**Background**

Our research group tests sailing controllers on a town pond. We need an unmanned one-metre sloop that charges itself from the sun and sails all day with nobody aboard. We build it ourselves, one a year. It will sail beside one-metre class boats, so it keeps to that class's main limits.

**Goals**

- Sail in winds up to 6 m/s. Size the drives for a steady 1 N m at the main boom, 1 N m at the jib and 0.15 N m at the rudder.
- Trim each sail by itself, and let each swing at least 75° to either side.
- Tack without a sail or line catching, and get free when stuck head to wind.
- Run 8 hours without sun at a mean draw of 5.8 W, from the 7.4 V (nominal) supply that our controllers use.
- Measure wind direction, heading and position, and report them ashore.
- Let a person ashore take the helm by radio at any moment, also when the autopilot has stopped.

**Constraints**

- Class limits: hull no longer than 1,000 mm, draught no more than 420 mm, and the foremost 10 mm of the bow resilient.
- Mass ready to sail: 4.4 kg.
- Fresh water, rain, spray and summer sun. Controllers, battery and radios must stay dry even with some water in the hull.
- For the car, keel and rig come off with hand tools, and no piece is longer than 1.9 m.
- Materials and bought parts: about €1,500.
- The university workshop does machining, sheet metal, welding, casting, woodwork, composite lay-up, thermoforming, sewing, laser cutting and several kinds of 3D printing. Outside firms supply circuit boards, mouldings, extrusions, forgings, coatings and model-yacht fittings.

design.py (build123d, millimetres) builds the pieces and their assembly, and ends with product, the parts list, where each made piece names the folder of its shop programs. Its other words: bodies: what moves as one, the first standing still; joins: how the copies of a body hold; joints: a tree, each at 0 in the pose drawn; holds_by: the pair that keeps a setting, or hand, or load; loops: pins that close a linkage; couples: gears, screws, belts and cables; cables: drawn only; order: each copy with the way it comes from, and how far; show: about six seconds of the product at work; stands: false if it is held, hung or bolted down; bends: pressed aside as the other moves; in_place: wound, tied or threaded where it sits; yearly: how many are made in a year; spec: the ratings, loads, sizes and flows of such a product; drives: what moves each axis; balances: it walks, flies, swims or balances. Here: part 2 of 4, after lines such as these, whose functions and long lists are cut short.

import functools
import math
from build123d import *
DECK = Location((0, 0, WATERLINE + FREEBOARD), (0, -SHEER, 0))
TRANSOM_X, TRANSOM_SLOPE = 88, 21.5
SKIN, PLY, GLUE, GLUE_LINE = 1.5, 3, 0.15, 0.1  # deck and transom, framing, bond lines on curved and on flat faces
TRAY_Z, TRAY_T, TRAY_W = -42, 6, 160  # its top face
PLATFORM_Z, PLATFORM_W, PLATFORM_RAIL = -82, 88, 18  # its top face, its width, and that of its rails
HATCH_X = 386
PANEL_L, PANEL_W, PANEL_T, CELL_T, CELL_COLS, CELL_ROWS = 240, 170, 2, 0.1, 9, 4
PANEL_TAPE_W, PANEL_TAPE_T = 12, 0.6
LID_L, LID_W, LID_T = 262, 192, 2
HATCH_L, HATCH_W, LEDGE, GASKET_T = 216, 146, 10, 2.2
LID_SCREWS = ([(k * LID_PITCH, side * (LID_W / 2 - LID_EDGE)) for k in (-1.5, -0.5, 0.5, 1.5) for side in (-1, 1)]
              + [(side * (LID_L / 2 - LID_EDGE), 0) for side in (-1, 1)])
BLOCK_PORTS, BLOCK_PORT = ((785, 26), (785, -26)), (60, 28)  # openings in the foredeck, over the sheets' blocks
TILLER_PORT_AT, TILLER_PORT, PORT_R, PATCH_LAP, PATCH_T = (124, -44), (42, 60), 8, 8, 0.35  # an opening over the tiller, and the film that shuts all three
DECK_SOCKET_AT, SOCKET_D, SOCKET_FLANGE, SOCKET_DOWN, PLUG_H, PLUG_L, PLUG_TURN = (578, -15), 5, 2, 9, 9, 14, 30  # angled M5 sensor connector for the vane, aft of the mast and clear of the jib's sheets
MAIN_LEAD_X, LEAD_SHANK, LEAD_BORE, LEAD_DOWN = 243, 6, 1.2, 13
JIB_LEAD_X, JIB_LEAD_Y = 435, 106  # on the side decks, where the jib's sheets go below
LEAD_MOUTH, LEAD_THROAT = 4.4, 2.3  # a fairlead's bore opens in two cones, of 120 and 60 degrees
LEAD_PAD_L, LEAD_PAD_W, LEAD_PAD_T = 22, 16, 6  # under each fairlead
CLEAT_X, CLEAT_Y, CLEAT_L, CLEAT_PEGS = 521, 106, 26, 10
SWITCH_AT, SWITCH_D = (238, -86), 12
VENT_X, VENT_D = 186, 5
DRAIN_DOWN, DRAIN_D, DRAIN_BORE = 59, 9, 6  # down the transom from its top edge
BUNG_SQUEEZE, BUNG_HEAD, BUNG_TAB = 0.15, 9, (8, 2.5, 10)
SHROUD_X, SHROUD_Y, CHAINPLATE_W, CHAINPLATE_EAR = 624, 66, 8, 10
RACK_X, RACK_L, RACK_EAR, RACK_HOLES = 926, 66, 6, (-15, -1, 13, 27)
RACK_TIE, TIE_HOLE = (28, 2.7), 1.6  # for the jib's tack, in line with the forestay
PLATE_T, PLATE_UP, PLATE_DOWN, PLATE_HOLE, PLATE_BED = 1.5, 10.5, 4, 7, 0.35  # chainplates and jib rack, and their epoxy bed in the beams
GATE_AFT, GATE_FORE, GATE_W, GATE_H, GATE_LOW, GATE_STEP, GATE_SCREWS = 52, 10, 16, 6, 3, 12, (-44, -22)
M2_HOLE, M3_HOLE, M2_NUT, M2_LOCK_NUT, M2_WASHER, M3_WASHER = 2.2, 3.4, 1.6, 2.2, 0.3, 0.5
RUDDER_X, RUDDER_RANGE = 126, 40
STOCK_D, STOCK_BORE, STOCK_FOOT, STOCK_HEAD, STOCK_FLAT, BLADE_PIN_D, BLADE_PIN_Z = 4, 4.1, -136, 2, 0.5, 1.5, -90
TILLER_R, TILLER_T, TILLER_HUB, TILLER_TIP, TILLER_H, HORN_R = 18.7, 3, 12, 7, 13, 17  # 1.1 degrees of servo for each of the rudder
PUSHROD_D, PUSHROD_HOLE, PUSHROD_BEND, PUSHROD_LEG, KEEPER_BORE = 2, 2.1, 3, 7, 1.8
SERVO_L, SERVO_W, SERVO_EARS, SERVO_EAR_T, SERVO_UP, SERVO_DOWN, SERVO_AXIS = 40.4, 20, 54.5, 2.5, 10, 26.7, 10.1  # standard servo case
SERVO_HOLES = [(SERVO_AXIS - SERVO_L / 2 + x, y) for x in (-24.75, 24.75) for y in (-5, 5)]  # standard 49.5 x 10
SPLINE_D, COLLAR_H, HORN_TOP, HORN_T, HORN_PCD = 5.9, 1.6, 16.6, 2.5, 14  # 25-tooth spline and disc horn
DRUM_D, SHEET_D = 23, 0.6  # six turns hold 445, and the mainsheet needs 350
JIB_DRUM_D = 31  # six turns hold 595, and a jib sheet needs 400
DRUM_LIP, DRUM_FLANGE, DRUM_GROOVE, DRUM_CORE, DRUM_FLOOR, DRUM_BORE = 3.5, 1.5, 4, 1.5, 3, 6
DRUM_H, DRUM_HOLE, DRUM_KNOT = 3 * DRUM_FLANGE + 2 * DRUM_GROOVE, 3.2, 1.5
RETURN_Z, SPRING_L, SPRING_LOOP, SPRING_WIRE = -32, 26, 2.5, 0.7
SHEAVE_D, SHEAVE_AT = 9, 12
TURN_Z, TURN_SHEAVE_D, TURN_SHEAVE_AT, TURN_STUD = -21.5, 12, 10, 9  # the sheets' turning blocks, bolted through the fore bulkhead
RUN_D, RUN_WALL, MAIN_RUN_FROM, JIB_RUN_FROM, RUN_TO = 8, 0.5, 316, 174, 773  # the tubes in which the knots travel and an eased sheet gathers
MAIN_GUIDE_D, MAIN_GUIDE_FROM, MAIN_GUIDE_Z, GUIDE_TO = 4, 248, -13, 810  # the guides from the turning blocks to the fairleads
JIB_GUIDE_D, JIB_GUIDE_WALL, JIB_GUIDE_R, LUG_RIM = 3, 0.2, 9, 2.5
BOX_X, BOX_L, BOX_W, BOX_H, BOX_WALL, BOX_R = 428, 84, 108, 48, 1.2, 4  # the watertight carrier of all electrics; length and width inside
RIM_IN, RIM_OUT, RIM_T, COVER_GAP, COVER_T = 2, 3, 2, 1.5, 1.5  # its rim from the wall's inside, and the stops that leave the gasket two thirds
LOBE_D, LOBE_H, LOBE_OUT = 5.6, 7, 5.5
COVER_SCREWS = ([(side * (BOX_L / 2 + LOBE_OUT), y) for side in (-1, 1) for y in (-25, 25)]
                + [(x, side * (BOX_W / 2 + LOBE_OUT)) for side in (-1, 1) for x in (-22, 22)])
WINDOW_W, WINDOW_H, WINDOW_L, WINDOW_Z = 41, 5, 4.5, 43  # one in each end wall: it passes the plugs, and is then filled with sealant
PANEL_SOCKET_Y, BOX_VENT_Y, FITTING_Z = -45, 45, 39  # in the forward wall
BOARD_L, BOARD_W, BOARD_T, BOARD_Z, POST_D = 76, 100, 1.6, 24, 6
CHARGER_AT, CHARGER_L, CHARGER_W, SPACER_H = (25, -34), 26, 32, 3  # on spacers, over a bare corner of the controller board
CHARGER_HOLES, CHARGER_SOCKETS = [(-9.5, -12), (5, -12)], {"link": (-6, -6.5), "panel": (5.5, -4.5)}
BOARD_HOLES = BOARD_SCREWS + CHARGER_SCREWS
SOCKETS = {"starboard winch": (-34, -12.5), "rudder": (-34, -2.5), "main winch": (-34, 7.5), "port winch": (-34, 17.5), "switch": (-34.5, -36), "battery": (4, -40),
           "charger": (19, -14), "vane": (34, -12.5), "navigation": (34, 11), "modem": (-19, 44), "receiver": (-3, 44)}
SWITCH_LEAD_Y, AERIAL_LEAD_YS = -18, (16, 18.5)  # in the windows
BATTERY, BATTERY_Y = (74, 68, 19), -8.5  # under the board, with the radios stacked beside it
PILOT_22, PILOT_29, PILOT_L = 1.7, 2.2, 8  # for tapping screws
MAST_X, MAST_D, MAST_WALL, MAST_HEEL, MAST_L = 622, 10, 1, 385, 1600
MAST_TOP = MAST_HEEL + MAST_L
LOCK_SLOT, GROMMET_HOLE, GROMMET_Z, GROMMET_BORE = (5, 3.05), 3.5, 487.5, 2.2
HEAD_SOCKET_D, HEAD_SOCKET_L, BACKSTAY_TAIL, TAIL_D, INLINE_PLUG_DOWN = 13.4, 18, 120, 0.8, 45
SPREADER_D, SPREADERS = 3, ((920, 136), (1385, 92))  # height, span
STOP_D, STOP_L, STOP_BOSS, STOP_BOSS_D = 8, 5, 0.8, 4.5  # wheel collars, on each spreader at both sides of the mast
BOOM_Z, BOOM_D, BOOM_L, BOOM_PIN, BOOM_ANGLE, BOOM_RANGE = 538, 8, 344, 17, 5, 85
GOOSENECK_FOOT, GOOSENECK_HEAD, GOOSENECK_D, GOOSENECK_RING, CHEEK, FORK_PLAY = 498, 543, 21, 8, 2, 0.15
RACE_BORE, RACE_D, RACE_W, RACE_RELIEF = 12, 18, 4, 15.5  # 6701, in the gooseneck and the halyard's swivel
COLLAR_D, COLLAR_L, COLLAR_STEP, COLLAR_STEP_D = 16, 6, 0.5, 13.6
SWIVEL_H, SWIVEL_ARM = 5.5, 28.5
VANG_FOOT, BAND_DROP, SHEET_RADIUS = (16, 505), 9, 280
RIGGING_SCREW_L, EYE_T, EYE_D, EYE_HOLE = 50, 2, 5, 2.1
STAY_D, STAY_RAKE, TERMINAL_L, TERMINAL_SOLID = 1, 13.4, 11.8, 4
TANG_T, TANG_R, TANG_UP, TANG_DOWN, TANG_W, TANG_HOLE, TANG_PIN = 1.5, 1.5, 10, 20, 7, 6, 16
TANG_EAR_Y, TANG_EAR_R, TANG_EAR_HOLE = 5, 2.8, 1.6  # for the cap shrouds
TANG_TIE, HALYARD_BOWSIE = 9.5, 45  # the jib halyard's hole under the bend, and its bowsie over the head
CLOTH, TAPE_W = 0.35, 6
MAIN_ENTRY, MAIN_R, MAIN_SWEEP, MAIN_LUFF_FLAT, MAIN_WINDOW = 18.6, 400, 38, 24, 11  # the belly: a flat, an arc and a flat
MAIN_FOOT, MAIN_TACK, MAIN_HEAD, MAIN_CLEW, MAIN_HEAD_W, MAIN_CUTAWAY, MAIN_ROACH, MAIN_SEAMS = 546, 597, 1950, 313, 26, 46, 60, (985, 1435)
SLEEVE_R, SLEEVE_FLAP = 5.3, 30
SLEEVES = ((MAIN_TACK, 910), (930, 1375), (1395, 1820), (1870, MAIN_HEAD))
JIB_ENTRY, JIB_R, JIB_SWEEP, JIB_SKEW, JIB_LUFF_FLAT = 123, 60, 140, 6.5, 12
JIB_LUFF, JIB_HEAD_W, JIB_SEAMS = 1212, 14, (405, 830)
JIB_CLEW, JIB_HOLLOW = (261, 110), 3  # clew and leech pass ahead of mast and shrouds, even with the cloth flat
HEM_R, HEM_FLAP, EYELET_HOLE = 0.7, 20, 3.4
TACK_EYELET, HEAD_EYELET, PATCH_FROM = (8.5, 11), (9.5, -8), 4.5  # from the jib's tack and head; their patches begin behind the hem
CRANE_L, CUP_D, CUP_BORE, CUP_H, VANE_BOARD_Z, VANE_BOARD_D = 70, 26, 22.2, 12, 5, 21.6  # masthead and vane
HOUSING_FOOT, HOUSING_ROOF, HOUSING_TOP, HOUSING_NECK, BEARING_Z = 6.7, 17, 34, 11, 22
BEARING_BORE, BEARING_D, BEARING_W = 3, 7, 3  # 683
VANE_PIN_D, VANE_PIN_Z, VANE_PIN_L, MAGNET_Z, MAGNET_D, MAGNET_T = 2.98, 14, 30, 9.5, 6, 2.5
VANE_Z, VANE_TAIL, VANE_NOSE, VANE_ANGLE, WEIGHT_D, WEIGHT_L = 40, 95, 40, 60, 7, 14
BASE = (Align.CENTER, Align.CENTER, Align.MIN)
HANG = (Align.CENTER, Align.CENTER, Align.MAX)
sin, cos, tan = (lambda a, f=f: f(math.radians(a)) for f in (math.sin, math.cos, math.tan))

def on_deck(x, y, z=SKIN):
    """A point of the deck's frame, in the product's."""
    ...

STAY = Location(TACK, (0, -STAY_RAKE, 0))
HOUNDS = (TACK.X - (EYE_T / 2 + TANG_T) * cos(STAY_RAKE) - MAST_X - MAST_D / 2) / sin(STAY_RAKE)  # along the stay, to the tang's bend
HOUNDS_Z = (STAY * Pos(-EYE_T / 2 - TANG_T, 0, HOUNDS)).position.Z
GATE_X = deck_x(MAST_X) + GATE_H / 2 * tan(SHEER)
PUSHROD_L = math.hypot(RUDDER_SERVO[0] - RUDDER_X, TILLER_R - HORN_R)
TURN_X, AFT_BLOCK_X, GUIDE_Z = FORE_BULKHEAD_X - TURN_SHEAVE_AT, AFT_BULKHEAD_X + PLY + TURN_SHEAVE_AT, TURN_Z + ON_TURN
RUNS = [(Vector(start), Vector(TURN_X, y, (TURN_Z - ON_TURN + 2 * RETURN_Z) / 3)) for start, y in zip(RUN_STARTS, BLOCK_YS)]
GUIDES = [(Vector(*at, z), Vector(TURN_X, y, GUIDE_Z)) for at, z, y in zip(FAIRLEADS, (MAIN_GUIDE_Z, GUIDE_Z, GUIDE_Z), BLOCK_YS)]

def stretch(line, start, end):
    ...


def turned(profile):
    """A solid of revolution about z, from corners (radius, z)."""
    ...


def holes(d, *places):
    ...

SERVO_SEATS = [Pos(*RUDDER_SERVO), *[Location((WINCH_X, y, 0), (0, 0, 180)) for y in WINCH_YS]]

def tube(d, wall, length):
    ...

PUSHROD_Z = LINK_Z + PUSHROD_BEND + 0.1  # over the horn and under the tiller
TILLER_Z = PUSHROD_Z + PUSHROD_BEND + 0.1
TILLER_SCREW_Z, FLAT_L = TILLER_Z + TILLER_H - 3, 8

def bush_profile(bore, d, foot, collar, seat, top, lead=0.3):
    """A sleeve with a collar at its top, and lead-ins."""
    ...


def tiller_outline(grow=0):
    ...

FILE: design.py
def make_tiller():
    with BuildPart() as tiller:
        extrude(tiller_outline(), amount=TILLER_H, dir=(0, 0, 1))
        with BuildSketch(Plane.XY.offset(TILLER_T)):  # the arm is stepped down from the hub
            add(tiller_outline())
            Circle(TILLER_HUB / 2, mode=Mode.SUBTRACT)
        extrude(amount=TILLER_H, mode=Mode.SUBTRACT)
        for d, y in ((STOCK_BORE, 0), (PUSHROD_HOLE, -TILLER_R)):
            with Locations((0, y, TILLER_H)):
                Hole(d / 2)
        with Locations(Location((0, 0, TILLER_SCREW_Z - TILLER_Z), (90, 0, 0))):  # over the arm, facing the opening in the deck
            Cylinder(1.5, TILLER_HUB, align=BASE, mode=Mode.SUBTRACT)  # M3
    return tiller.part


def make_pushrod():
    leg = PUSHROD_LEG + PUSHROD_BEND
    with BuildPart() as rod:
        with BuildLine() as path:
            FilletPolyline((0, 0, leg), (0, 0, 0), (PUSHROD_L, 0, 0), (PUSHROD_L, 0, -leg), radius=PUSHROD_BEND)
        with BuildSketch(Plane.XY.offset(leg)):
            Circle(PUSHROD_D / 2)
        sweep(path=path.line)
    return rod.part


def make_keeper():
    return tube(5, (5 - KEEPER_BORE) / 2, 2.5)


# ================================================================ drives
def make_servo_case():
    middle = SERVO_AXIS - SERVO_L / 2
    with BuildPart() as case:
        with BuildSketch(Plane.XY.offset(-SERVO_DOWN)):
            with Locations((middle, 0)):
                RectangleRounded(SERVO_L, SERVO_W, 1)
        extrude(amount=SERVO_DOWN + SERVO_UP)
        with BuildSketch():
            with Locations((middle, 0)):
                RectangleRounded(SERVO_EARS, SERVO_W, 1.6)
            add(holes(M3_HOLE, *SERVO_HOLES), mode=Mode.SUBTRACT)
        extrude(amount=SERVO_EAR_T)
        with BuildSketch(Plane.XY.offset(SERVO_UP)):
            add(holes(13, (0, 0)))
            add(holes(10, (-8, 0)))
        extrude(amount=COLLAR_H)
        with Locations((0, 0, SERVO_UP + COLLAR_H)):
            Hole(SPLINE_D / 2 + 0.05, 6)
    return case.part


def servo_output(horn):
    """The output shaft, with its horn and the horn's screw."""
    with BuildPart() as output:
        with Locations((0, 0, SERVO_UP + COLLAR_H - 6)):
            Cylinder(SPLINE_D / 2, 7, align=BASE)
        with Locations((0, 0, HORN_TOP)):
            Cylinder(4.15, HORN_TOP - SERVO_UP - COLLAR_H - 0.5, align=HANG)
            Cylinder(2.7, 1.5, align=BASE)
        extrude(Pos(0, 0, HORN_TOP) * horn, amount=HORN_T, dir=(0, 0, -1))
    return output.part


def make_rudder_servo_output():
    with BuildSketch() as arm:
        Polygon((-4, 0), (-3, -HORN_R), (3, -HORN_R), (4, 0), align=None)
        add(holes(6, (0, -HORN_R)))
        add(holes(PUSHROD_HOLE, (0, -HORN_R)), mode=Mode.SUBTRACT)
    return servo_output(arm.sketch)


DRUM_SCREWS = [(-HORN_PCD / 2, 0), (HORN_PCD / 2, 0)]


def make_winch_output():
    return servo_output(holes(20, (0, 0)) - holes(3, *DRUM_SCREWS))


def winch_drum(d):
    rim = d + 2 * DRUM_LIP
    with BuildPart() as part:
        Cylinder(rim / 2, DRUM_H, align=BASE)
        with BuildSketch(Plane.XZ):  # one groove winds in while the other pays out
            with Locations(*[(d / 2, DRUM_FLANGE + k * (DRUM_GROOVE + DRUM_FLANGE)) for k in (0, 1)]):
                Rectangle(rim, DRUM_GROOVE, align=(Align.MIN, Align.MIN))
        revolve(axis=Axis.Z, mode=Mode.SUBTRACT)
        with Locations((0, 0, DRUM_H)):
            CounterBoreHole(DRUM_BORE / 2, d / 2 - DRUM_CORE, DRUM_H - DRUM_FLOOR)
        with Locations(*[(x, y, DRUM_FLOOR) for x, y in DRUM_SCREWS]):
            Hole(DRUM_HOLE / 2)
        with Locations((0, (d + DRUM_LIP) / 2, DRUM_H)):  # the lines' ends are knotted here
            Hole(DRUM_KNOT / 2)
    return part.part


def make_drum():
    return winch_drum(DRUM_D)


def make_jib_drum():
    return winch_drum(JIB_DRUM_D)


MAIN_RUN_L, JIB_RUN_L = round(stretch(RUNS[0], MAIN_RUN_FROM, RUN_TO)), round(stretch(RUNS[1], JIB_RUN_FROM, RUN_TO))
MAIN_GUIDE_L, JIB_GUIDE_L = round(stretch(GUIDES[0], MAIN_GUIDE_FROM, GUIDE_TO)), round(stretch(GUIDES[1], JIB_LEAD_X, GUIDE_TO))
JIB_GUIDE_H = -GUIDE_Z - 0.2


def make_mainsheet_tube():
    return tube(RUN_D, RUN_WALL, MAIN_RUN_L)


def make_jib_sheet_tube():
    return tube(RUN_D, RUN_WALL, JIB_RUN_L)


def make_mainsheet_guide():
    return tube(MAIN_GUIDE_D, RUN_WALL, MAIN_GUIDE_L)


def make_jib_sheet_guide():  # its open end lies far inboard, so a fairlead that dips lets no water in
    with BuildPart() as guide:
        with BuildLine() as path:
            FilletPolyline((0, 0, JIB_GUIDE_H), (0, 0, 0), (JIB_GUIDE_L, 0, 0), radius=JIB_GUIDE_R)
        with BuildSketch(Plane.XY.offset(JIB_GUIDE_H)):
            Circle(JIB_GUIDE_D / 2)
            Circle(JIB_GUIDE_D / 2 - JIB_GUIDE_WALL, mode=Mode.SUBTRACT)
        sweep(path=path.line)
    return guide.part


def flat_eye():
    with BuildPart() as eye:
        with BuildSketch(Plane.XZ):
            Circle(EYE_D / 2)
            Circle(EYE_HOLE / 2, mode=Mode.SUBTRACT)
        extrude(amount=EYE_T / 2, both=True)
    return eye.part


def make_block_shell():
    with BuildPart() as shell:
        with BuildSketch(Plane.XZ):
            with Locations((0, -SHEAVE_AT)):
                Circle(SHEAVE_D / 2 + 1)
            Polygon((-2, -4.5), (-5, 2 - SHEAVE_AT), (5, 2 - SHEAVE_AT), (2, -4.5), align=None)
        extrude(amount=2.7, both=True)
        with Locations((0, 0, -SHEAVE_AT)):
            Box(20, 3.2, SHEAVE_D + 3, mode=Mode.SUBTRACT)
            Cylinder(1, 4, rotation=(90, 0, 0))
        with Locations((0, 0, -3.5)):
            Box(3, EYE_T, 3.5)
        add(flat_eye())
    return shell.part


def make_turning_block_shell():  # it stands on z = 0, with its stud below
    with BuildPart() as shell:
        with BuildSketch(Plane.XZ):
            with Locations((0, TURN_SHEAVE_AT)):
                Circle(TURN_SHEAVE_D / 2 + 1)
            Polygon((-4, 0), (4, 0), (6.5, TURN_SHEAVE_AT - 2), (-6.5, TURN_SHEAVE_AT - 2), align=None)
        extrude(amount=2.7, both=True)
        with Locations((0, 0, TURN_SHEAVE_AT)):
            Box(20, 3.2, TURN_SHEAVE_D + 3, mode=Mode.SUBTRACT)
            Cylinder(1, 4, rotation=(90, 0, 0))
        Cylinder(1.5, TURN_STUD, align=HANG)
    return shell.part


def block_sheave(d):
    return turned([(1.05, -1.5), (d / 2, -1.5), (d / 2 - 1, 0), (d / 2, 1.5), (1.05, 1.5)])


def make_line_spring():  # a loop at each end, crossed, SPRING_L between their middles
    with BuildPart() as spring:
        with Locations((0, 0, SPRING_LOOP - 0.6)):
            add(tube(2 * SPRING_LOOP + SPRING_WIRE, 1.2, SPRING_L - 2 * SPRING_LOOP + 1.2))
        with Locations(Location((0, 0, 0), (90, 0, 0)), Location((0, 0, SPRING_L), (0, 90, 0))):
            Torus(SPRING_LOOP, SPRING_WIRE / 2)
    return spring.part


# ================================================================ electrics
def box_outline(out):
    """The carrier's inside, moved outward."""
    with BuildSketch() as outline:
        RectangleRounded(BOX_L + 2 * out, BOX_W + 2 * out, BOX_R + out)
    return outline.sketch


def lobed_rim():
    with BuildSketch() as rim:
        add(box_outline(RIM_OUT))
        for x, y in COVER_SCREWS:
            end_wall = abs(x) > BOX_L / 2
            root = (math.copysign(BOX_L / 2, x), y) if end_wall else (x, math.copysign(BOX_W / 2, y))
            SlotCenterPoint(root, (x, y), LOBE_D)
    return rim.sketch


def make_board_carrier():  # a watertight box; every opening lies high in an end wall
    with BuildPart() as box:
        extrude(box_outline(BOX_WALL), amount=BOX_H)
        extrude(Pos(0, 0, BOX_H - RIM_T) * lobed_rim(), amount=RIM_T)
        with BuildSketch(Plane.XY.offset(BOX_H - LOBE_H)):
            add(lobed_rim())
            with Locations(*COVER_SCREWS):
                Rectangle(2 * LOBE_OUT, 2 * LOBE_OUT, mode=Mode.INTERSECT)
        extrude(amount=LOBE_H)
        with BuildSketch(Plane.YZ):  # a collar round each window
            with Locations((0, WINDOW_Z)):
                RectangleRounded(WINDOW_W + 2 * RIM_T, WINDOW_H + 2 * BOX_WALL, 1)
        extrude(amount=BOX_L / 2 + WINDOW_L, both=True)
        extrude(Pos(0, 0, BOX_WALL) * box_outline(0), amount=BOX_H - BOX_WALL - RIM_T, mode=Mode.SUBTRACT)
        extrude(Pos(0, 0, BOX_WALL) * box_outline(-RIM_IN), amount=BOX_H, mode=Mode.SUBTRACT)
        with BuildSketch(Plane.YZ):
            with Locations((0, WINDOW_Z)):
                SlotOverall(WINDOW_W, WINDOW_H)
        extrude(amount=BOX_L, both=True, mode=Mode.SUBTRACT)
        with BuildSketch(Plane.YZ):
            add(holes(SOCKET_D + 0.4, (PANEL_SOCKET_Y, FITTING_Z), (BOX_VENT_Y, FITTING_Z)))
        extrude(amount=BOX_L, mode=Mode.SUBTRACT)
        with Locations(*[(x, y, BOX_WALL) for x, y in BOARD_HOLES]):
            Cylinder(POST_D / 2, BOARD_Z - BOX_WALL, align=BASE)
        with Locations(*[(x, y, BOX_H) for x, y in COVER_SCREWS]):  # the cover's stops
            Cylinder(LOBE_D / 2, COVER_GAP, align=BASE)
        with Locations(*[(x, y, BOARD_Z) for x, y in BOARD_HOLES], *[(x, y, BOX_H + COVER_GAP) for x, y in COVER_SCREWS]):
            Cylinder(PILOT_22 / 2, PILOT_L, align=HANG, mode=Mode.SUBTRACT)
    return box.part


def make_carrier_gasket():  # squeezed by a third where the cover seats on its stops
    with BuildPart() as gasket:
        with BuildSketch():
            add(box_outline(RIM_OUT - 0.5))
            add(box_outline(0.5 - RIM_IN), mode=Mode.SUBTRACT)
        extrude(amount=GASKET_T)
    return gasket.part


def make_carrier_cover():
    with BuildPart() as cover:
        with BuildSketch():
            add(lobed_rim())
            add(holes(2.4, *COVER_SCREWS), mode=Mode.SUBTRACT)
        extrude(amount=COVER_T)
    return cover.part


# The leads in each window: y, the size of a core, and how many lie side by side.
AFT_LEADS = [*[(SOCKETS[name][1], 1.2, 3) for name in ("starboard winch", "rudder", "main winch", "port winch")], (SWITCH_LEAD_Y, 1, 2)]
FORE_LEADS = [(SOCKETS["vane"][1], 0.7, 3), (SOCKETS["navigation"][1], 2, 1), *[(y, 1, 1) for y in AERIAL_LEAD_YS]]


def lead_seal(leads):
    """Sealant that fills a window round its leads."""
    with BuildPart() as seal:
        with BuildSketch():
            SlotOverall(WINDOW_W, WINDOW_H)
            for y, d, count in leads:
                with Locations((y, 0)):
                    SlotOverall(count * d, d, mode=Mode.SUBTRACT) if count > 1 else Circle(d / 2, mode=Mode.SUBTRACT)
        extrude(amount=WINDOW_L)
    return seal.part


def bare_board(length, width, screws):
    with BuildPart() as board:
        with BuildSketch():
            Rectangle(length, width)
            add(holes(2.7, *screws), mode=Mode.SUBTRACT)
        extrude(amount=BOARD_T)
    return board.part


def make_controller_board():
    return bare_board(BOARD_L, BOARD_W, BOARD_HOLES)


def make_charger_board():
    return bare_board(CHARGER_L, CHARGER_W, CHARGER_HOLES)


def make_vane_board():
    with BuildPart() as board:
        Cylinder(VANE_BOARD_D / 2, BOARD_T, align=BASE)
    return board.part


def module(size, round_=2):
    with BuildPart() as case:
        Box(*size, align=BASE)
        fillet(case.edges().filter_by(Axis.Z), round_)
    return case.part


def make_battery():  # four 18650 cells side by side
    with BuildPart() as pack:
        with BuildSketch(Plane.XZ):
            with Locations((0, BATTERY[2] / 2)):
                RectangleRounded(BATTERY[0], BATTERY[2], 8)
        extrude(amount=BATTERY[1] / 2, both=True)
    return pack.part


def make_switch_body():
    return turned([(0, -18), (5, -18), (5, -10), (SWITCH_D / 2, -10), (SWITCH_D / 2, 0), (7, 0), (7, 1), (6, 2), (4.05, 2), (4.05, -3), (0, -3)])


def make_switch_button():
    return turned([(0, -3), (4, -3), (4, 3), (3, 4), (0, 4)])


def make_vent():
    return turned([(0, -6), (VENT_D / 2, -6), (VENT_D / 2, 0), (4, 0), (4, 2), (3, 3), (0, 3)])


def make_deck_socket():
    return turned([(0, -SOCKET_DOWN), (SOCKET_D / 2, -SOCKET_DOWN), (SOCKET_D / 2, 0), (3.5, 0), (3.5, SOCKET_FLANGE), (SOCKET_D / 2, SOCKET_FLANGE),
                   (SOCKET_D / 2, SOCKET_FLANGE + 5), (0, SOCKET_FLANGE + 5)])


def make_vane_plug():  # its lead leaves along x
    with BuildPart() as plug:
        add(turned([(SOCKET_D / 2, 0), (3.25, 0), (3.25, 6), (2.8, 6), (2.8, PLUG_H + 2), (2, PLUG_H + 2.8), (0, PLUG_H + 2.8), (0, 5.5), (SOCKET_D / 2, 5.5)]))
        with Locations(Location((0, 0, PLUG_H), (0, 90, 0))):
            Cone(2.5, 1.6, PLUG_L, align=BASE)
    return plug.part


# ================================================================ hatch and deck fittings
def make_hatch_lid():
    with BuildPart() as lid:
        with BuildSketch():
            RectangleRounded(LID_L, LID_W, 6)
            with GridLocations(HATCH_L / 2 + 2, HATCH_W / 2 + 2, 2, 2):  # the panel closes these windows
                RectangleRounded(HATCH_L / 2 - 8, HATCH_W / 2 - 8, 8, mode=Mode.SUBTRACT)
            add(holes(M3_HOLE, *LID_SCREWS), mode=Mode.SUBTRACT)
        extrude(amount=LID_T)
    return lid.part


def make_hatch_gasket():  # squeezed by a third where the lid seats on the deck
    with BuildPart() as gasket:
        with BuildSketch():
            RectangleRounded(HATCH_L + 2 * LEDGE - 2, HATCH_W + 2 * LEDGE - 2, 17)
            RectangleRounded(HATCH_L + 2, HATCH_W + 2, 9, mode=Mode.SUBTRACT)
        extrude(amount=GASKET_T)
    return gasket.part


PANEL_BOX = (90, -20)  # the junction box, in a window of the lid, over the carrier's socket and far from the drums
PANEL_BOX_H = 5


def make_solar_panel():
    along, across = (PANEL_L - 4) / CELL_COLS, (PANEL_W - 4) / CELL_ROWS
    with BuildPart() as panel:
        add(module((PANEL_L, PANEL_W, PANEL_T - CELL_T), 1.5))
        with BuildSketch(Plane.XY.offset(PANEL_T - CELL_T)):  # the cells stand proud in the laminate
            with GridLocations(along, across, CELL_COLS, CELL_ROWS):
                Rectangle(along - 0.8, across - 0.8)
        extrude(amount=CELL_T)
        with Locations(PANEL_BOX):
            Box(20, 14, PANEL_BOX_H, align=HANG)
    return panel.part


def make_panel_tape():  # seals the panel to the lid, and lets them swell apart in the sun
    with BuildPart() as tape:
        with BuildSketch():
            RectangleRounded(PANEL_L, PANEL_W, 1.5)
            Rectangle(PANEL_L - 2 * PANEL_TAPE_W, PANEL_W - 2 * PANEL_TAPE_W, mode=Mode.SUBTRACT)
        extrude(amount=PANEL_TAPE_T)
    return tape.part


def fairlead_profile(d, height, down, socket=None):
    """The narrow bore is packed with grease, and flares at the top; below it flares too, or is a socket for a guide."""
    shank, knee = LEAD_SHANK / 2, (LEAD_MOUTH - LEAD_THROAT) / 2 / tan(60)
    flare = [(LEAD_MOUTH / 2, 0), (LEAD_THROAT / 2, knee), (LEAD_BORE / 2, knee + (LEAD_THROAT - LEAD_BORE) / 2 / tan(30))]
    outside = [(shank - 0.3, -down), (shank, 0.3 - down), (shank, 0), (d / 2, 0), (d / 2, height / 2), ((d - height) / 2, height)]
    foot = ([(LEAD_BORE / 2, (socket - LEAD_BORE) / 2 / tan(59) - SKIN), (socket / 2, -SKIN), (socket / 2, 0.5 - down), (socket / 2 + 0.5, -down)] if socket
            else [(r, depth - down) for r, depth in flare[::-1]])
    return outside + [(r, height - depth) for r, depth in flare] + foot


JIB_LEAD_SOCKET = JIB_GUIDE_D + 0.1
MAIN_LEAD, JIB_LEAD = fairlead_profile(14, 7, LEAD_DOWN), fairlead_profile(9, 4, SKIN + LEAD_PAD_T, JIB_LEAD_SOCKET)
DRAIN_SOCKET = bush_profile(DRAIN_BORE, DRAIN_D, -6, 16, 0, 2)


def make_main_fairlead():
    return turned(MAIN_LEAD)


def make_jib_fairlead():
    return turned(JIB_LEAD)


def make_drain_socket():
    return turned(DRAIN_SOCKET)


def make_drain_plug():  # its head stops on the socket's flange
    squeezed = DRAIN_BORE / 2 + BUNG_SQUEEZE
    with BuildPart() as bung:
        add(turned([(0, -5), (DRAIN_BORE / 2 - 0.3, -5), (squeezed, -3), (squeezed, 2), (BUNG_HEAD / 2, 2), (BUNG_HEAD / 2, 4), (0, 4)]))
        with Locations((0, 0, 4)):
            Box(*BUNG_TAB, align=BASE)
        fillet(bung.edges().filter_by(Axis.Y).group_by(Axis.Z)[-1], 3)
    return bung.part


def make_cleat():
    with BuildPart() as cleat:
        with BuildSketch(Plane.XZ):
            half = [(CLEAT_PEGS / 2 + 2, 0), (CLEAT_PEGS / 2 + 1, 3), (CLEAT_L / 2, 4.2), (CLEAT_L / 2, 5.5), (CLEAT_PEGS / 2, 6)]
            Polygon(*half, *[(-x, z) for x, z in half[::-1]], align=None)
        extrude(amount=2.5, both=True)
        with GridLocations(CLEAT_PEGS, 0, 2, 1):
            Cylinder(1.5, 4, align=HANG)
    return cleat.part


def deck_plate(length, ear, pins, *ties):
    """A stainless plate that is bonded through the deck from below: its ears bear under the beam, at y = -PLY."""
    with BuildPart() as plate:
        with BuildSketch() as outline:
            with Locations((0, -PLY)):
                Rectangle(length, PLY + SKIN + PLATE_UP, align=(Align.CENTER, Align.MIN))
                Rectangle(length + 2 * ear, PLATE_DOWN, align=(Align.CENTER, Align.MAX))
            fillet(outline.vertices().group_by(Axis.Y)[-1], 3)
            add(holes(M2_HOLE, *[(x, SKIN + PLATE_HOLE) for x in pins]), mode=Mode.SUBTRACT)
            for x, up in ties:
                add(holes(TIE_HOLE, (x, SKIN + up)), mode=Mode.SUBTRACT)
        extrude(amount=PLATE_T, dir=(0, 0, 1))
    return plate.part


def make_chainplate():
    return deck_plate(CHAINPLATE_W, CHAINPLATE_EAR, (0,))

def make_jib_rack():
    return deck_plate(RACK_L, RACK_EAR, RACK_HOLES, RACK_TIE)


def film_patch(length, width):  # white self-adhesive film over an opening in the deck
    with BuildPart() as patch:
        with BuildSketch():
            RectangleRounded(length + 2 * PATCH_LAP, width + 2 * PATCH_LAP, PORT_R + PATCH_LAP)
        extrude(amount=PATCH_T)
    return patch.part


def make_deck_patch():
    return film_patch(*BLOCK_PORT)


def make_tiller_patch():
    return film_patch(*TILLER_PORT)


GATE_BORE, GATE_CORNER = MAST_D + 1, 4  # the well locates the mast; the gate only keys it


def make_mast_gate():
    with BuildPart() as gate:
        with BuildSketch():
            with Locations((GATE_FORE, 0)):
                RectangleRounded(GATE_AFT + GATE_FORE, GATE_W, GATE_CORNER, align=(Align.MAX, Align.CENTER))
            Circle(GATE_BORE / 2, mode=Mode.SUBTRACT)
            add(holes(M2_HOLE, *[(x, 0) for x in GATE_SCREWS]), mode=Mode.SUBTRACT)
        extrude(amount=GATE_H)
        with Locations((-GATE_STEP, 0, GATE_LOW)):
            Box(GATE_AFT, 2 * GATE_W, GATE_H, align=(Align.MAX, Align.CENTER, Align.MIN), mode=Mode.SUBTRACT)
        with Locations(Location((0, 0, GATE_H / 2), (0, 90, 0))):
            Cylinder(1.5, GATE_FORE, align=BASE, mode=Mode.SUBTRACT)  # M3: the screw's shank fills the width of the mast's slot
    return gate.part


EYE_RING, EYE_WIRE, EYE_UP, EYE_SHANK = 2.1, 1.4, 3.4, 10


def make_deck_eye():
    with BuildPart() as eye:
        Cylinder(1, EYE_SHANK, align=HANG)
        Cylinder(2, 1.2, align=BASE)
        with Locations(Location((0, 0, EYE_UP), (90, 0, 0))):
            Torus(EYE_RING, EYE_WIRE / 2)
    return eye.part


# ================================================================ spars and rigging
def cross_holes(part, d, heights, turn=(90, 0, 0)):
    with BuildPart() as drilled:
        add(part)
        with Locations(*[Location((0, 0, z), turn) for z in heights]):
            Cylinder(d / 2, 2 * MAST_D, mode=Mode.SUBTRACT)
    return drilled.part


# Holes of the mast, from its heel. The lock's slot keeps the vane's zero, and leaves a millimetre for the heights of well, beam and deck
TANG_BOLT_Z, HEAD_BOLT_Z = HOUNDS_Z + TANG_HOLE - MAST_HEEL, MAST_L - HEAD_SOCKET_L / 2
LOCK_Z = on_deck(GATE_X + (MAST_D - MAST_WALL) / 2, 0, SKIN + GATE_H / 2).Z - MAST_HEEL


def make_mast():
    with BuildPart() as mast:
        add(cross_holes(tube(MAST_D, MAST_WALL, MAST_L), SPREADER_D + 0.1, [z - MAST_HEEL for z, span in SPREADERS]))
        with Locations(Location((0, 0, TANG_BOLT_Z), (0, 90, 0)), Location((0, 0, HEAD_BOLT_Z), (90, 0, 0))):
            Cylinder(M2_HOLE / 2, 2 * MAST_D, mode=Mode.SUBTRACT)
        with Locations(Location((0, 0, GROMMET_Z - MAST_HEEL), (0, -90, 0))):
            Cylinder(GROMMET_HOLE / 2, MAST_D, align=BASE, mode=Mode.SUBTRACT)
        with BuildSketch(Plane.YZ):
            with Locations((0, LOCK_Z)):
                SlotOverall(*LOCK_SLOT, rotation=90)
        extrude(amount=MAST_D, mode=Mode.SUBTRACT)
    return mast.part


def make_grommet():
    waist = GROMMET_HOLE / 2 + 0.2
    return turned([(GROMMET_BORE / 2, -1.6), (waist, -1.6), (waist, 0), (waist + 1, 0), (waist + 1, 1.2), (GROMMET_BORE / 2, 1.2)])


def make_bowsie():  # one tensions the backstay, and with it the forestay, and one the jib's luff
    with BuildPart() as bowsie:
        with BuildSketch():
            SlotOverall(12, 4)
            add(holes(1, (-4, 0), (0, 0), (4, 0)), mode=Mode.SUBTRACT)
        extrude(amount=1.5)
    return bowsie.part


SPREADER_TIP, SHROUD_HOLE = 2, 1


def spreader(span):
    with BuildPart() as rod:
        Cylinder(SPREADER_D / 2, span)
    return cross_holes(rod.part, SHROUD_HOLE, [SPREADER_TIP - span / 2, span / 2 - SPREADER_TIP])


def make_lower_spreader():
    return spreader(SPREADERS[0][1])


def make_upper_spreader():
    return spreader(SPREADERS[1][1])


def make_spreader_collar():  # its boss bears on the mast, and the shroud's loop lies round the boss
    with BuildPart() as collar:
        add(turned([(SPREADER_D / 2 + 0.05, 0), (STOP_BOSS_D / 2, 0), (STOP_BOSS_D / 2, STOP_BOSS), (STOP_D / 2, STOP_BOSS),
                    (STOP_D / 2, STOP_BOSS + STOP_L), (SPREADER_D / 2 + 0.05, STOP_BOSS + STOP_L)]))
        with Locations(Location((0, 0, STOP_BOSS + STOP_L / 2), (0, 90, 0))):
            Cylinder(1.5, STOP_D, align=BASE, mode=Mode.SUBTRACT)  # M3
    return collar.part


BOOM_WALL, BOOM_HOLE, BOOM_END = 1, 2.1, 4  # holes for the pin and the outhaul, from the tube's ends


def make_boom():
    return cross_holes(cross_holes(tube(BOOM_D, BOOM_WALL, BOOM_L), BOOM_HOLE, [BOOM_END]), BOOM_HOLE, [BOOM_L - BOOM_END], (0, 90, 0))


# A collar's spigot carries a bearing, whose inner ring stands on z = 0.
COLLAR_FOOT, COLLAR_SCREW_Z = -COLLAR_STEP - COLLAR_L, -COLLAR_STEP - COLLAR_L / 2
COLLAR_BORE, SPIGOT_D = MAST_D + 0.15, RACE_BORE - 0.03
MAST_COLLAR = [(SPIGOT_D / 2 - 0.3, RACE_W), (SPIGOT_D / 2, RACE_W - 0.3), (SPIGOT_D / 2, 0), (COLLAR_STEP_D / 2, 0), (COLLAR_STEP_D / 2, -COLLAR_STEP), (COLLAR_D / 2, -COLLAR_STEP),
               (COLLAR_D / 2, COLLAR_FOOT), (COLLAR_BORE / 2 + 0.3, COLLAR_FOOT), (COLLAR_BORE / 2, COLLAR_FOOT + 0.3), (COLLAR_BORE / 2, RACE_W)]


def make_mast_collar():
    with BuildPart() as collar:
        add(turned(MAST_COLLAR))
        with Locations(Location((0, 0, COLLAR_SCREW_Z), (0, 90, 0))):
            Cylinder(1.5, COLLAR_D, align=BASE, mode=Mode.SUBTRACT)  # M3
    return collar.part


def race_seat(depth):
    """The room for a 6701 bearing from z = 0 up: a lead-in, the seat, and a relief beside the inner ring.
    The seat's play takes up the print's scatter: the bearing is bedded in epoxy, with the mast as its jig."""
    seat = RACE_D / 2 + GLUE
    return turned([(0, 0), (seat + 0.3, 0), (seat, 0.3), (seat, RACE_W), (RACE_RELIEF / 2, RACE_W), (RACE_RELIEF / 2, depth), (0, depth)])


def make_halyard_swivel():  # carries the halyard round the mast with the sail's head
    with BuildPart() as swivel:
        with BuildSketch():
            Circle(GOOSENECK_D / 2)
            Polygon((0, -6), (SWIVEL_ARM, -2.5), (SWIVEL_ARM, 2.5), (0, 6), align=None)
            add(holes(5, (SWIVEL_ARM, 0)))
            add(holes(2, (SWIVEL_ARM, 0)), mode=Mode.SUBTRACT)
        extrude(amount=SWIVEL_H)
        add(race_seat(SWIVEL_H), mode=Mode.SUBTRACT)
    return swivel.part


def fork(at, gap, root, height):
    """Two cheeks that reach from x = root aft round a pin at (x, z)."""
    with BuildPart() as cheeks:
        with BuildSketch(Plane.XZ):
            with Locations(at):
                Circle(height / 2)
                Rectangle(root - at[0], height, align=(Align.MIN, Align.CENTER))
                Circle(M2_HOLE / 2, mode=Mode.SUBTRACT)
        extrude(amount=gap / 2 + FORK_PLAY + CHEEK, both=True)
        with Locations((at[0] - height / 2, 0, at[1])):
            Box(2 * (height / 2 + BOOM_END + 0.5), gap + 2 * FORK_PLAY, 2 * height, mode=Mode.SUBTRACT)
    return cheeks.part


def make_gooseneck():
    with BuildPart() as neck:
        with Locations((0, 0, GOOSENECK_FOOT), (0, 0, GOOSENECK_HEAD - GOOSENECK_RING)):
            Cylinder(GOOSENECK_D / 2, GOOSENECK_RING, align=BASE)
        with Locations((-GOOSENECK_D / 2 + 1.5, 0, GOOSENECK_FOOT)):
            Box(6, EYE_T + 2 * (FORK_PLAY + CHEEK), GOOSENECK_HEAD - GOOSENECK_FOOT, align=BASE)
        add(fork((-BOOM_PIN, BOOM_Z), BOOM_D, -3, 10))
        add(fork((-VANG_FOOT[0], VANG_FOOT[1]), EYE_T, -6, 7))
        with Locations((0, 0, GOOSENECK_FOOT)):
            Cylinder(MAST_D / 2 + 0.75, GOOSENECK_HEAD, align=BASE, mode=Mode.SUBTRACT)
        with Locations((0, 0, GOOSENECK_FOOT), Location((0, 0, GOOSENECK_HEAD), (180, 0, 0))):
            add(race_seat(RACE_W + 1), mode=Mode.SUBTRACT)
    return neck.part


def make_boom_band():
    with BuildPart() as band:
        Cylinder(BOOM_D / 2 + 1.5, 8, rotation=(0, 90, 0))
        add(Rot(0, -90, 0) * fork((-BAND_DROP, 0), EYE_T, 0, 7))
        Cylinder(BOOM_D / 2 + 1.5, 8, rotation=(0, 90, 0))
        Cylinder(BOOM_D / 2 + 0.1, 10, rotation=(0, 90, 0), mode=Mode.SUBTRACT)
    return band.part


def make_rigging_screw():
    with BuildPart() as screw:
        with Locations((0, 0, 0), (0, 0, RIGGING_SCREW_L)):
            add(flat_eye())
        with Locations((0, 0, RIGGING_SCREW_L / 2)):
            Cylinder(0.95, RIGGING_SCREW_L - EYE_D + 1.5)
            Cylinder(2, 24)
        with BuildSketch(Plane.XY.offset(RIGGING_SCREW_L / 2 - 13.6), Plane.XY.offset(RIGGING_SCREW_L / 2 + 12)):  # lock nuts
            RegularPolygon(2, 6, major_radius=False, rotation=30)
        extrude(amount=M2_NUT)
    return screw.part


def make_stay_terminal():
    with BuildPart() as terminal:
        add(flat_eye())
        with Locations((0, 0, EYE_D / 2 - 0.7)):
            Cylinder(0.98, TERMINAL_L - EYE_D / 2 + 0.7, align=BASE)
        with Locations((0, 0, TERMINAL_L)):
            Hole(STAY_D / 2, TERMINAL_L - TERMINAL_SOLID)
    return terminal.part


def pin(d, length):
    with BuildPart() as part:
        Cylinder(d / 2, length, align=BASE)
        chamfer(part.edges().filter_by(GeomType.CIRCLE), d / 10)
    return part.part


def make_hounds_tang():  # its upper leg lies on the mast, its lower one along the forestay
    knee = Vector(-TANG_T * tan(STAY_RAKE / 2), TANG_T)
    end = Vector(cos(STAY_RAKE), sin(STAY_RAKE)) * TANG_DOWN
    with BuildPart() as tang:
        with BuildSketch(Plane.XZ) as section:
            Polygon((-TANG_UP, 0), (0, 0), end, end + Vector(-sin(STAY_RAKE), cos(STAY_RAKE)) * TANG_T, knee, (-TANG_UP, TANG_T), align=None)
            for corner, radius in (((0, 0), TANG_R + TANG_T), (knee, TANG_R)):
                fillet(section.vertices().sort_by_distance(corner)[0], radius)
        extrude(amount=TANG_W / 2, both=True)
        with BuildSketch():
            with Locations((-TANG_HOLE, 0)):
                SlotCenterToCenter(2 * TANG_EAR_Y, 2 * TANG_EAR_R, rotation=90)
            add(holes(TANG_EAR_HOLE, (-TANG_HOLE, -TANG_EAR_Y), (-TANG_HOLE, TANG_EAR_Y)), mode=Mode.SUBTRACT)
        extrude(amount=TANG_T)
        with Locations((-TANG_HOLE, 0, 0), Rot(0, -STAY_RAKE, 0) * Pos(TANG_PIN, 0, 0)):
            Cylinder(M2_HOLE / 2 + 0.05, 4 * TANG_T, mode=Mode.SUBTRACT)
        with Locations(Rot(0, -STAY_RAKE, 0) * Pos(TANG_TIE, 0, 0)):
            Cylinder(TIE_HOLE / 2, 4 * TANG_T, mode=Mode.SUBTRACT)
    return tang.part


# ================================================================ sails
# A sail is cut flat and takes its belly from the wind: x runs aft along the cloth, y up, z to windward. The belly begins at x = 0.
def belly(u, radius, sweep_):
    """The cloth's own frame at girth u."""
    turn = min(max(u / (radius - CLOTH / 2), 0), math.radians(sweep_))
    rest = u - turn * (radius - CLOTH / 2)
    return Location((radius * math.sin(turn), 0, radius * (1 - math.cos(turn))), (0, -math.degrees(turn), 0)) * Pos(rest, 0, 0)


def belly_end(radius, sweep_):
    return math.radians(sweep_) * (radius - CLOTH / 2)


def cloth(breaks, low, high, radius, sweep_):
    """The belly's section, extruded, and trimmed to the edges low(u) and high(u), which run smooth from break to break."""
    at = lambda u, y, z: (belly(u, radius, sweep_) * Pos(0, y, z)).position
    section = lambda u: Wire.make_polygon([at(u, low(u), -2), at(u, high(u), -2), at(u, high(u), 2), at(u, low(u), 2)])
    strips = [Shell.make_loft([section(start + (end - start) * k / 16) for k in range(17)]) for start, end in zip(breaks, breaks[1:])]
    outline = Solid(Shell([Face(section(breaks[0])), Face(section(breaks[-1])), *(face for strip in strips for face in strip.faces())]))
    start, bent, end = min(breaks[0], 0) - 5, belly_end(radius, sweep_), max(breaks[-1], belly_end(radius, sweep_)) + 5
    edges = [Edge.make_line(at(u, 0, 0), at(u, 0, CLOTH)) for u in (start, end)]
    for z in (0, CLOTH):
        edges += [Edge.make_line(at(start, 0, z), at(0, 0, z)), Edge.make_three_point_arc(*(at(u, 0, z) for u in (0, bent / 2, bent))), Edge.make_line(at(bent, 0, z), at(end, 0, z))]
    with BuildPart() as part:
        extrude(Pos(0, -100, 0) * Face(Wire(edges)), amount=MAST_TOP + 200, dir=(0, 1, 0))
        add(outline, mode=Mode.INTERSECT)
    return part.part


def flap_length(radius, flap):
    return (radius * (1 + cos(flap)) - 0.05) / sin(flap)


def sleeve(radius, flap, flat, start, end):
    """The luff, turned back round its spar at x = 0 and stitched down."""
    centre, out, run = Vector(0, CLOTH + radius), Vector(sin(flap), cos(flap)), Vector(cos(flap), -sin(flap)) * flap_length(radius, flap)
    inner, outer = centre + out * radius, centre + out * (radius + CLOTH)
    with BuildPart() as part:
        with BuildSketch(Plane.XZ.offset(-end)):
            with BuildLine():
                Polyline((0, 0), (flat, 0), (flat, CLOTH), (0, CLOTH))
                ThreePointArc((0, CLOTH), centre - Vector(radius, 0), inner)
                Polyline(inner, inner + run, outer + run, outer)
                ThreePointArc(outer, centre - Vector(radius + CLOTH, 0), (0, 0))
            make_face()
        extrude(amount=end - start, dir=(0, -1, 0))
    return part.part


def girth_at(edge, level, start, end):
    """Where a falling edge passes level(u)."""
    while end - start > 0.01:
        middle = (start + end) / 2
        start, end = (middle, end) if edge(middle) > level(middle) else (start, middle)
    return start


MAIN_LUFF = MAIN_WINDOW - MAIN_LUFF_FLAT
MAIN_BREAKS = (MAIN_LUFF, MAIN_HEAD_W, MAIN_CUTAWAY, MAIN_CLEW)
MAIN_EYELETS = ((MAIN_CLEW - 7, MAIN_FOOT + 6), (4, MAIN_FOOT + 30), (4, MAIN_HEAD - 8))  # clew, tack and head


def main_foot(u):
    return MAIN_FOOT + (MAIN_TACK - MAIN_FOOT) * max((MAIN_CUTAWAY - u) / (MAIN_CUTAWAY - MAIN_LUFF), 0) ** 4


def main_leech(u):
    f = min((MAIN_CLEW - u) / (MAIN_CLEW - MAIN_HEAD_W), 1)
    return MAIN_FOOT + 10 + (MAIN_HEAD - MAIN_FOOT - 10) * f + MAIN_ROACH * 4 * f * (1 - f)


def make_mainsail():
    with BuildPart() as sail:
        add(cloth(MAIN_BREAKS, main_foot, main_leech, MAIN_R, MAIN_SWEEP))
        with Locations((-MAIN_LUFF_FLAT, 0, 0)):
            for start, end in SLEEVES:
                add(sleeve(SLEEVE_R, SLEEVE_FLAP, MAIN_WINDOW, start, end))
        with Locations(*[belly(u, MAIN_R, MAIN_SWEEP) * Pos(0, v, 0) for u, v in MAIN_EYELETS]):
            Cylinder(EYELET_HOLE / 2, 2, mode=Mode.SUBTRACT)
    return sail.part


JIB_BELLY = Location((JIB_LUFF_FLAT, 0, 0), (0, 0, -JIB_SKEW))  # the belly opens upward from the luff
JIB_TACK, JIB_HEAD = ((JIB_BELLY.inverse() * Pos(x, y, 0)).position for x, y in ((0, 0), (JIB_HEAD_W, JIB_LUFF)))
JIB_CLEW_H, JIB_EYELET = 4, (-8, 3)
LUFF_EYELETS = (TACK_EYELET, (HEAD_EYELET[0], JIB_LUFF + HEAD_EYELET[1]))


def jib_foot(u):
    return JIB_TACK.Y + (JIB_CLEW[1] - JIB_TACK.Y) * (u - JIB_TACK.X) / (JIB_CLEW[0] - JIB_TACK.X)


def jib_leech(u):
    f = (JIB_CLEW[0] - u) / (JIB_CLEW[0] - JIB_HEAD.X)
    return JIB_CLEW[1] + JIB_CLEW_H + (JIB_HEAD.Y - JIB_CLEW[1] - JIB_CLEW_H) * f - JIB_HOLLOW * 4 * f * (1 - f)


def jib_point(u, v):
    return (JIB_BELLY * Pos(u, v, 0)).position


JIB_CORNER = JIB_BELLY * belly(JIB_CLEW[0], JIB_R, JIB_SWEEP) * Pos(0, JIB_CLEW[1], 0)


def make_jib():
    with BuildPart() as sail:
        with BuildSketch():
            with BuildLine():
                leech = Spline([jib_point(u, jib_leech(u)) for u in (JIB_HEAD.X * k / 4 for k in range(5))])
                Polyline(leech @ 1, (1, JIB_LUFF), (1, 0), jib_point(0, jib_foot(0)), leech @ 0)
            make_face()
        extrude(amount=CLOTH, dir=(0, 0, 1))
        add(sleeve(HEM_R, HEM_FLAP, 1, 0, JIB_LUFF))
        add(JIB_BELLY * cloth((0, JIB_CLEW[0]), jib_foot, jib_leech, JIB_R, JIB_SWEEP))
        with Locations(JIB_CORNER * Pos(*JIB_EYELET, 0), *LUFF_EYELETS):
            Cylinder(EYELET_HOLE / 2, 2, mode=Mode.SUBTRACT)
    return sail.part


def seam(height, skew, start, leech, radius, sweep_):
    """A tape across the cloth, square to the luff: the arguments of cloth()."""
    middle = lambda u: height / cos(skew) + u * tan(skew)
    return (start, girth_at(leech, middle, -400, 400) - 3), lambda u: middle(u) - TAPE_W / 2, lambda u: middle(u) + TAPE_W / 2, radius, sweep_


MAIN_TAPES = [seam(h, 0, MAIN_LUFF, main_leech, MAIN_R + CLOTH, MAIN_SWEEP) for h in MAIN_SEAMS]
JIB_TAPES = [seam(h, JIB_SKEW, -6 - h * tan(JIB_SKEW), jib_leech, JIB_R - side * CLOTH, JIB_SWEEP) for h, side in zip(JIB_SEAMS, (-1, 1))]


def make_main_seam_tape():
    return cloth(*MAIN_TAPES[0])


def make_upper_main_tape():
    return cloth(*MAIN_TAPES[1])


def make_lower_jib_tape():
    return cloth(*JIB_TAPES[0])


def make_upper_jib_tape():
    return cloth(*JIB_TAPES[1])


def make_clew_patch():  # three fingers: up the leech, into the sail, along the foot
    with BuildPart() as patch:
        with BuildSketch():
            Polygon((0, 0), (-32, -12.5), (-34, -6), (-17, 2), (-27, 10), (-23, 15), (-12, 11), (-22, 42), (-16, 44), (0, JIB_CLEW_H), align=None)
            add(holes(EYELET_HOLE, JIB_EYELET), mode=Mode.SUBTRACT)
        extrude(amount=CLOTH, dir=(0, 0, 1))
    return patch.part


def make_head_patch():
    with BuildPart() as patch:
        with BuildSketch():
            Polygon((PATCH_FROM, -24), (JIB_HEAD_W + 4, -20), (JIB_HEAD_W, 0), (PATCH_FROM, 0), align=None)
            add(holes(EYELET_HOLE, HEAD_EYELET), mode=Mode.SUBTRACT)
        extrude(amount=CLOTH)
    return patch.part


def make_tack_patch():  # on the flat between hem and belly
    with BuildPart() as patch:
        with BuildSketch():
            Polygon((PATCH_FROM, 2), (JIB_LUFF_FLAT + 0.5, 5.5), (JIB_LUFF_FLAT + 2, 24), (PATCH_FROM, 36), align=None)
            add(holes(EYELET_HOLE, TACK_EYELET), mode=Mode.SUBTRACT)
        extrude(amount=CLOTH)
    return patch.part


def eyelet(grip):
    return turned([(1.5, -0.4), (3, -0.4), (3, 0), (EYELET_HOLE / 2, 0), (EYELET_HOLE / 2, grip), (3, grip), (2.5, grip + 0.6), (1.5, grip + 0.6)])


def make_clew_lashing(span):  # a turn of cord through the eyelet and round the boom
    with BuildPart() as lashing:
        Torus(span / 2, 0.5, rotation=(0, 90, 0))
    return lashing.part


# ================================================================ masthead and wind vane
def make_masthead():
    with BuildPart() as head:
        Cylinder(CUP_D / 2, CUP_H, align=BASE)
        Cylinder(HEAD_SOCKET_D / 2, HEAD_SOCKET_L, align=HANG)
        with BuildSketch(Plane.XZ):  # the crane for the backstay, with a knee down to the socket
            Polygon((-CRANE_L, 0), (-CUP_D, -3), (-MAST_D / 2, 2 - HEAD_SOCKET_L), (-MAST_D / 2, 1), (1 - CUP_D / 2, 1), (1 - CUP_D / 2, CUP_H), (-CRANE_L, 6), align=None)
            add(holes(2, (3 - CRANE_L, 3)), mode=Mode.SUBTRACT)
        extrude(amount=1.5, both=True)
        Cylinder(MAST_D / 2 + 0.15, HEAD_SOCKET_L, align=HANG, mode=Mode.SUBTRACT)
        with Locations((0, 0, CUP_H)):
            CounterBoreHole(CUP_BORE / 2 - 1.5, CUP_BORE / 2, CUP_H - VANE_BOARD_Z, CUP_H - 2)
            Hole(MAST_D / 2 - MAST_WALL)
        with Locations(Location((0, 0, -HEAD_SOCKET_L / 2), (90, 0, 0))):
            Cylinder(M2_HOLE / 2, CUP_D, mode=Mode.SUBTRACT)
    return head.part


VANE_HOUSING = [(CUP_BORE / 2 - 1.3, HOUSING_FOOT), (CUP_BORE / 2 - 0.4, HOUSING_FOOT), (CUP_BORE / 2 - 0.1, HOUSING_FOOT + 0.3), (CUP_BORE / 2 - 0.1, CUP_H), (CUP_D / 2, CUP_H),
                (CUP_D / 2, HOUSING_ROOF - 2), (HOUSING_NECK / 2, HOUSING_ROOF + 1), (HOUSING_NECK / 2, HOUSING_TOP), (BEARING_D / 2 + 0.3, HOUSING_TOP),
                (BEARING_D / 2, HOUSING_TOP - 0.3), (BEARING_D / 2, BEARING_Z), (3, BEARING_Z), (3, HOUSING_ROOF - 3), (CUP_BORE / 2 - 1.3, HOUSING_ROOF - 3)]
SPACER_L = HOUSING_TOP - BEARING_Z - 2 * BEARING_W - 0.5
BEARING_SPACER = [(2.7, 0), (BEARING_D / 2 - 0.03, 0), (BEARING_D / 2 - 0.03, SPACER_L), (2.7, SPACER_L)]
MAGNET_CARRIER = [(0, MAGNET_Z + MAGNET_T), (MAGNET_D / 2, MAGNET_Z + MAGNET_T), (MAGNET_D / 2, VANE_PIN_Z - 1), (2.2, VANE_PIN_Z - 1), (2.2, BEARING_Z - 0.05),
                  (1.525, BEARING_Z - 0.05), (1.525, VANE_PIN_Z), (0, VANE_PIN_Z)]
VANE_WEIGHT = [(0, 0), (1, 0), (WEIGHT_D / 2, 4), (WEIGHT_D / 2, WEIGHT_L), (1.35, WEIGHT_L), (1.35, WEIGHT_L - 6), (0, WEIGHT_L - 6)]


def make_vane_housing():
    return turned(VANE_HOUSING)


def make_bearing_spacer():
    return turned(BEARING_SPACER)


def make_magnet_carrier():
    return turned(MAGNET_CARRIER)


def make_vane_weight():
    return turned(VANE_WEIGHT)


def make_vane():
    seat, skirt = HOUSING_TOP - 0.5, HOUSING_NECK / 2 + 0.6
    with BuildPart() as vane:
        add(turned([(1.6, seat), (2.15, seat), (2.15, seat + 1.5), (skirt, seat + 1.5), (skirt, seat - 3), (skirt + 1, seat - 3), (skirt + 1, seat + 2.5),
                    (3, seat + 4), (3, VANE_PIN_Z + VANE_PIN_L + 1.5), (0, VANE_PIN_Z + VANE_PIN_L + 1.5), (0, VANE_PIN_Z + VANE_PIN_L + 0.3), (1.6, VANE_PIN_Z + VANE_PIN_L + 0.3)]))
        for x, length, root, tip, turn in ((1.7, VANE_NOSE - 8, 4.8, 3.6, 90), (-1.7, VANE_TAIL - 10, 4.8, 2.4, -90)):  # tapered arms
            with Locations(Location((x, 0, VANE_Z), (0, turn, 0))):
                Cone(root / 2, tip / 2, length, align=BASE)
        with Locations(Location((VANE_NOSE, 0, VANE_Z), (0, -90, 0))):  # spigot for the weight, which balances the tail
            Cylinder(1.25, 10, align=BASE)
        with BuildSketch(Plane.XZ):
            Polygon((-VANE_TAIL, VANE_Z - 12), (45 - VANE_TAIL, VANE_Z - 3), (45 - VANE_TAIL, VANE_Z + 3), (12 - VANE_TAIL, VANE_Z + 40), (-VANE_TAIL, VANE_Z + 40), align=None)
        extrude(amount=0.5, both=True)
    return vane.part


# ================================================================ screws and nuts
def cap_screw(d, length, head, height):
    with BuildPart() as screw:
        Cylinder(d / 2, length, align=HANG)
        Cylinder(head / 2, height, align=BASE)
        with BuildSketch(Plane.XY.offset(height)):
            RegularPolygon(0.375 * d, 6, major_radius=False)
        extrude(amount=-height / 2, mode=Mode.SUBTRACT)
    return screw.part


def pan_screw(d, length, head, height, point=0.1):
    with BuildPart() as screw:
        add(turned([(0, -length), (d / 2 - point * d / 2, -length), (d / 2, point * d - length), (d / 2, 0), (head / 2, 0), (head / 2, height / 2), (head / 3.3, height), (0, height)]))
        with Locations((0, 0, height), Location((0, 0, height), (0, 0, 90))):
            Box(head / 2, d / 5, height, mode=Mode.SUBTRACT)
    return screw.part


def set_screw(d, length):
    with BuildPart() as screw:
        add(turned([(0, -length), (0.38 * d, -length), (d / 2, 0.12 * d - length), (d / 2, 0), (0, 0)]))
        with BuildSketch():
            RegularPolygon(d / 4, 6, major_radius=False)
        extrude(amount=-d / 2, mode=Mode.SUBTRACT)
    return screw.part


def nut(d, flats, height):
    with BuildPart() as part:
        with BuildSketch():
            RegularPolygon(flats / 2, 6, major_radius=False)
            Circle(d / 2, mode=Mode.SUBTRACT)
        extrude(amount=height)
    return part.part


def make_cap_nut():
    with BuildPart() as part:
        add(nut(3, 5.5, 2.4))
        add(turned([(1.5, 2.4), (2.6, 2.4), (2.6, 3.6), (2, 5.2), (0, 6), (0, 4.6), (1.5, 3.6)]))
    return part.part


# ================================================================ places
FLIP = Rot(180, 0, 0)
TO_PORT, TO_STARBOARD, TO_BOW, TO_STERN = Rot(-90, 0, 0), Rot(90, 0, 0), Rot(0, 90, 0), Rot(0, -90, 0)  # where a piece's z points
TRANSOM = DECK * Location((TRANSOM_X, 0, 0), (0, -TRANSOM_SLOPE, 0))
RUDDER = DECK * Pos(RUDDER_X, 0, 0)
SERVOS = [DECK * Pos(0, 0, TRAY_Z) * seat for seat in SERVO_SEATS]
PUSHROD = RUDDER * Location((0, -TILLER_R, PUSHROD_Z), (0, 0, math.degrees(math.asin((TILLER_R - HORN_R) / PUSHROD_L))))
HATCH = DECK * Pos(HATCH_X, 0, 0)
BOX = DECK * Pos(BOX_X, 0, PLATFORM_Z)
BOARD_TOP = BOARD_Z + BOARD_T
CHARGER_Z = BOARD_TOP + SPACER_H
PANEL_SOCKET, BOX_VENT = (BOX * Pos(BOX_L / 2 + BOX_WALL, y, FITTING_Z) * TO_BOW for y in (PANEL_SOCKET_Y, BOX_VENT_Y))
PANEL_PLUG = PANEL_SOCKET * Location((0, 0, SOCKET_FLANGE), (0, 0, 90))
GATE = DECK * Pos(GATE_X, 0, SKIN)
BOOM = Location((MAST_X, 0, 0), (0, 0, BOOM_ANGLE))
MASTHEAD = Pos(MAST_X, 0, MAST_TOP)
VANE = MASTHEAD * Rot(0, 0, VANE_ANGLE)
TANG = Pos(MAST_X + MAST_D / 2, 0, HOUNDS_Z) * TO_BOW
LUFF_FRAME = Location(Plane((0, 0, 0), x_dir=(-1, 0, 0), z_dir=(0, 1, 0)))
MAINSAIL = BOOM * Rot(0, 0, MAIN_ENTRY) * LUFF_FRAME * Pos(MAIN_LUFF_FLAT, 0, -SLEEVE_R - CLOTH)
JIB = STAY * Location((0, 0, TERMINAL_L + 0.2), (0, 0, JIB_ENTRY)) * LUFF_FRAME * Pos(0, 0, -HEM_R - CLOTH)
MAIN_CLEW_EYE, MAIN_TACK_EYE, MAIN_HEAD_EYE = MAIN_EYES = [MAINSAIL * belly(u, MAIN_R, MAIN_SWEEP) * Pos(0, v, 0) for u, v in MAIN_EYELETS]
JIB_CLEW_EYE, JIB_TACK_EYE, JIB_HEAD_EYE = JIB_EYES = [JIB * JIB_CORNER * Pos(*JIB_EYELET, -CLOTH), *[JIB * Pos(*at, -CLOTH) for at in LUFF_EYELETS]]
HALYARD = [(STAY * Pos(x, y, HOUNDS - TANG_TIE + z)).position for x, y, z in ((-EYE_T / 2 - TANG_T, 0, 0), (2, 0, 0), (2, -4, -4))]  # through the tang, and down beside the stay's eye
HALYARD_RUN = HALYARD[-1] - JIB_HEAD_EYE.position
JIB_BOWSIE = Location(Plane(JIB_HEAD_EYE.position, x_dir=HALYARD_RUN.cross(Vector(0, 1, 0)), z_dir=HALYARD_RUN)) * Pos(0, 0, HALYARD_BOWSIE)
CLEW_AT = (BOOM.inverse() * MAIN_CLEW_EYE).position - Vector(0, 0, BOOM_Z)
LASHING_SPAN = math.hypot(CLEW_AT.Y, CLEW_AT.Z) - 0.9 + BOOM_D / 2 + 0.5
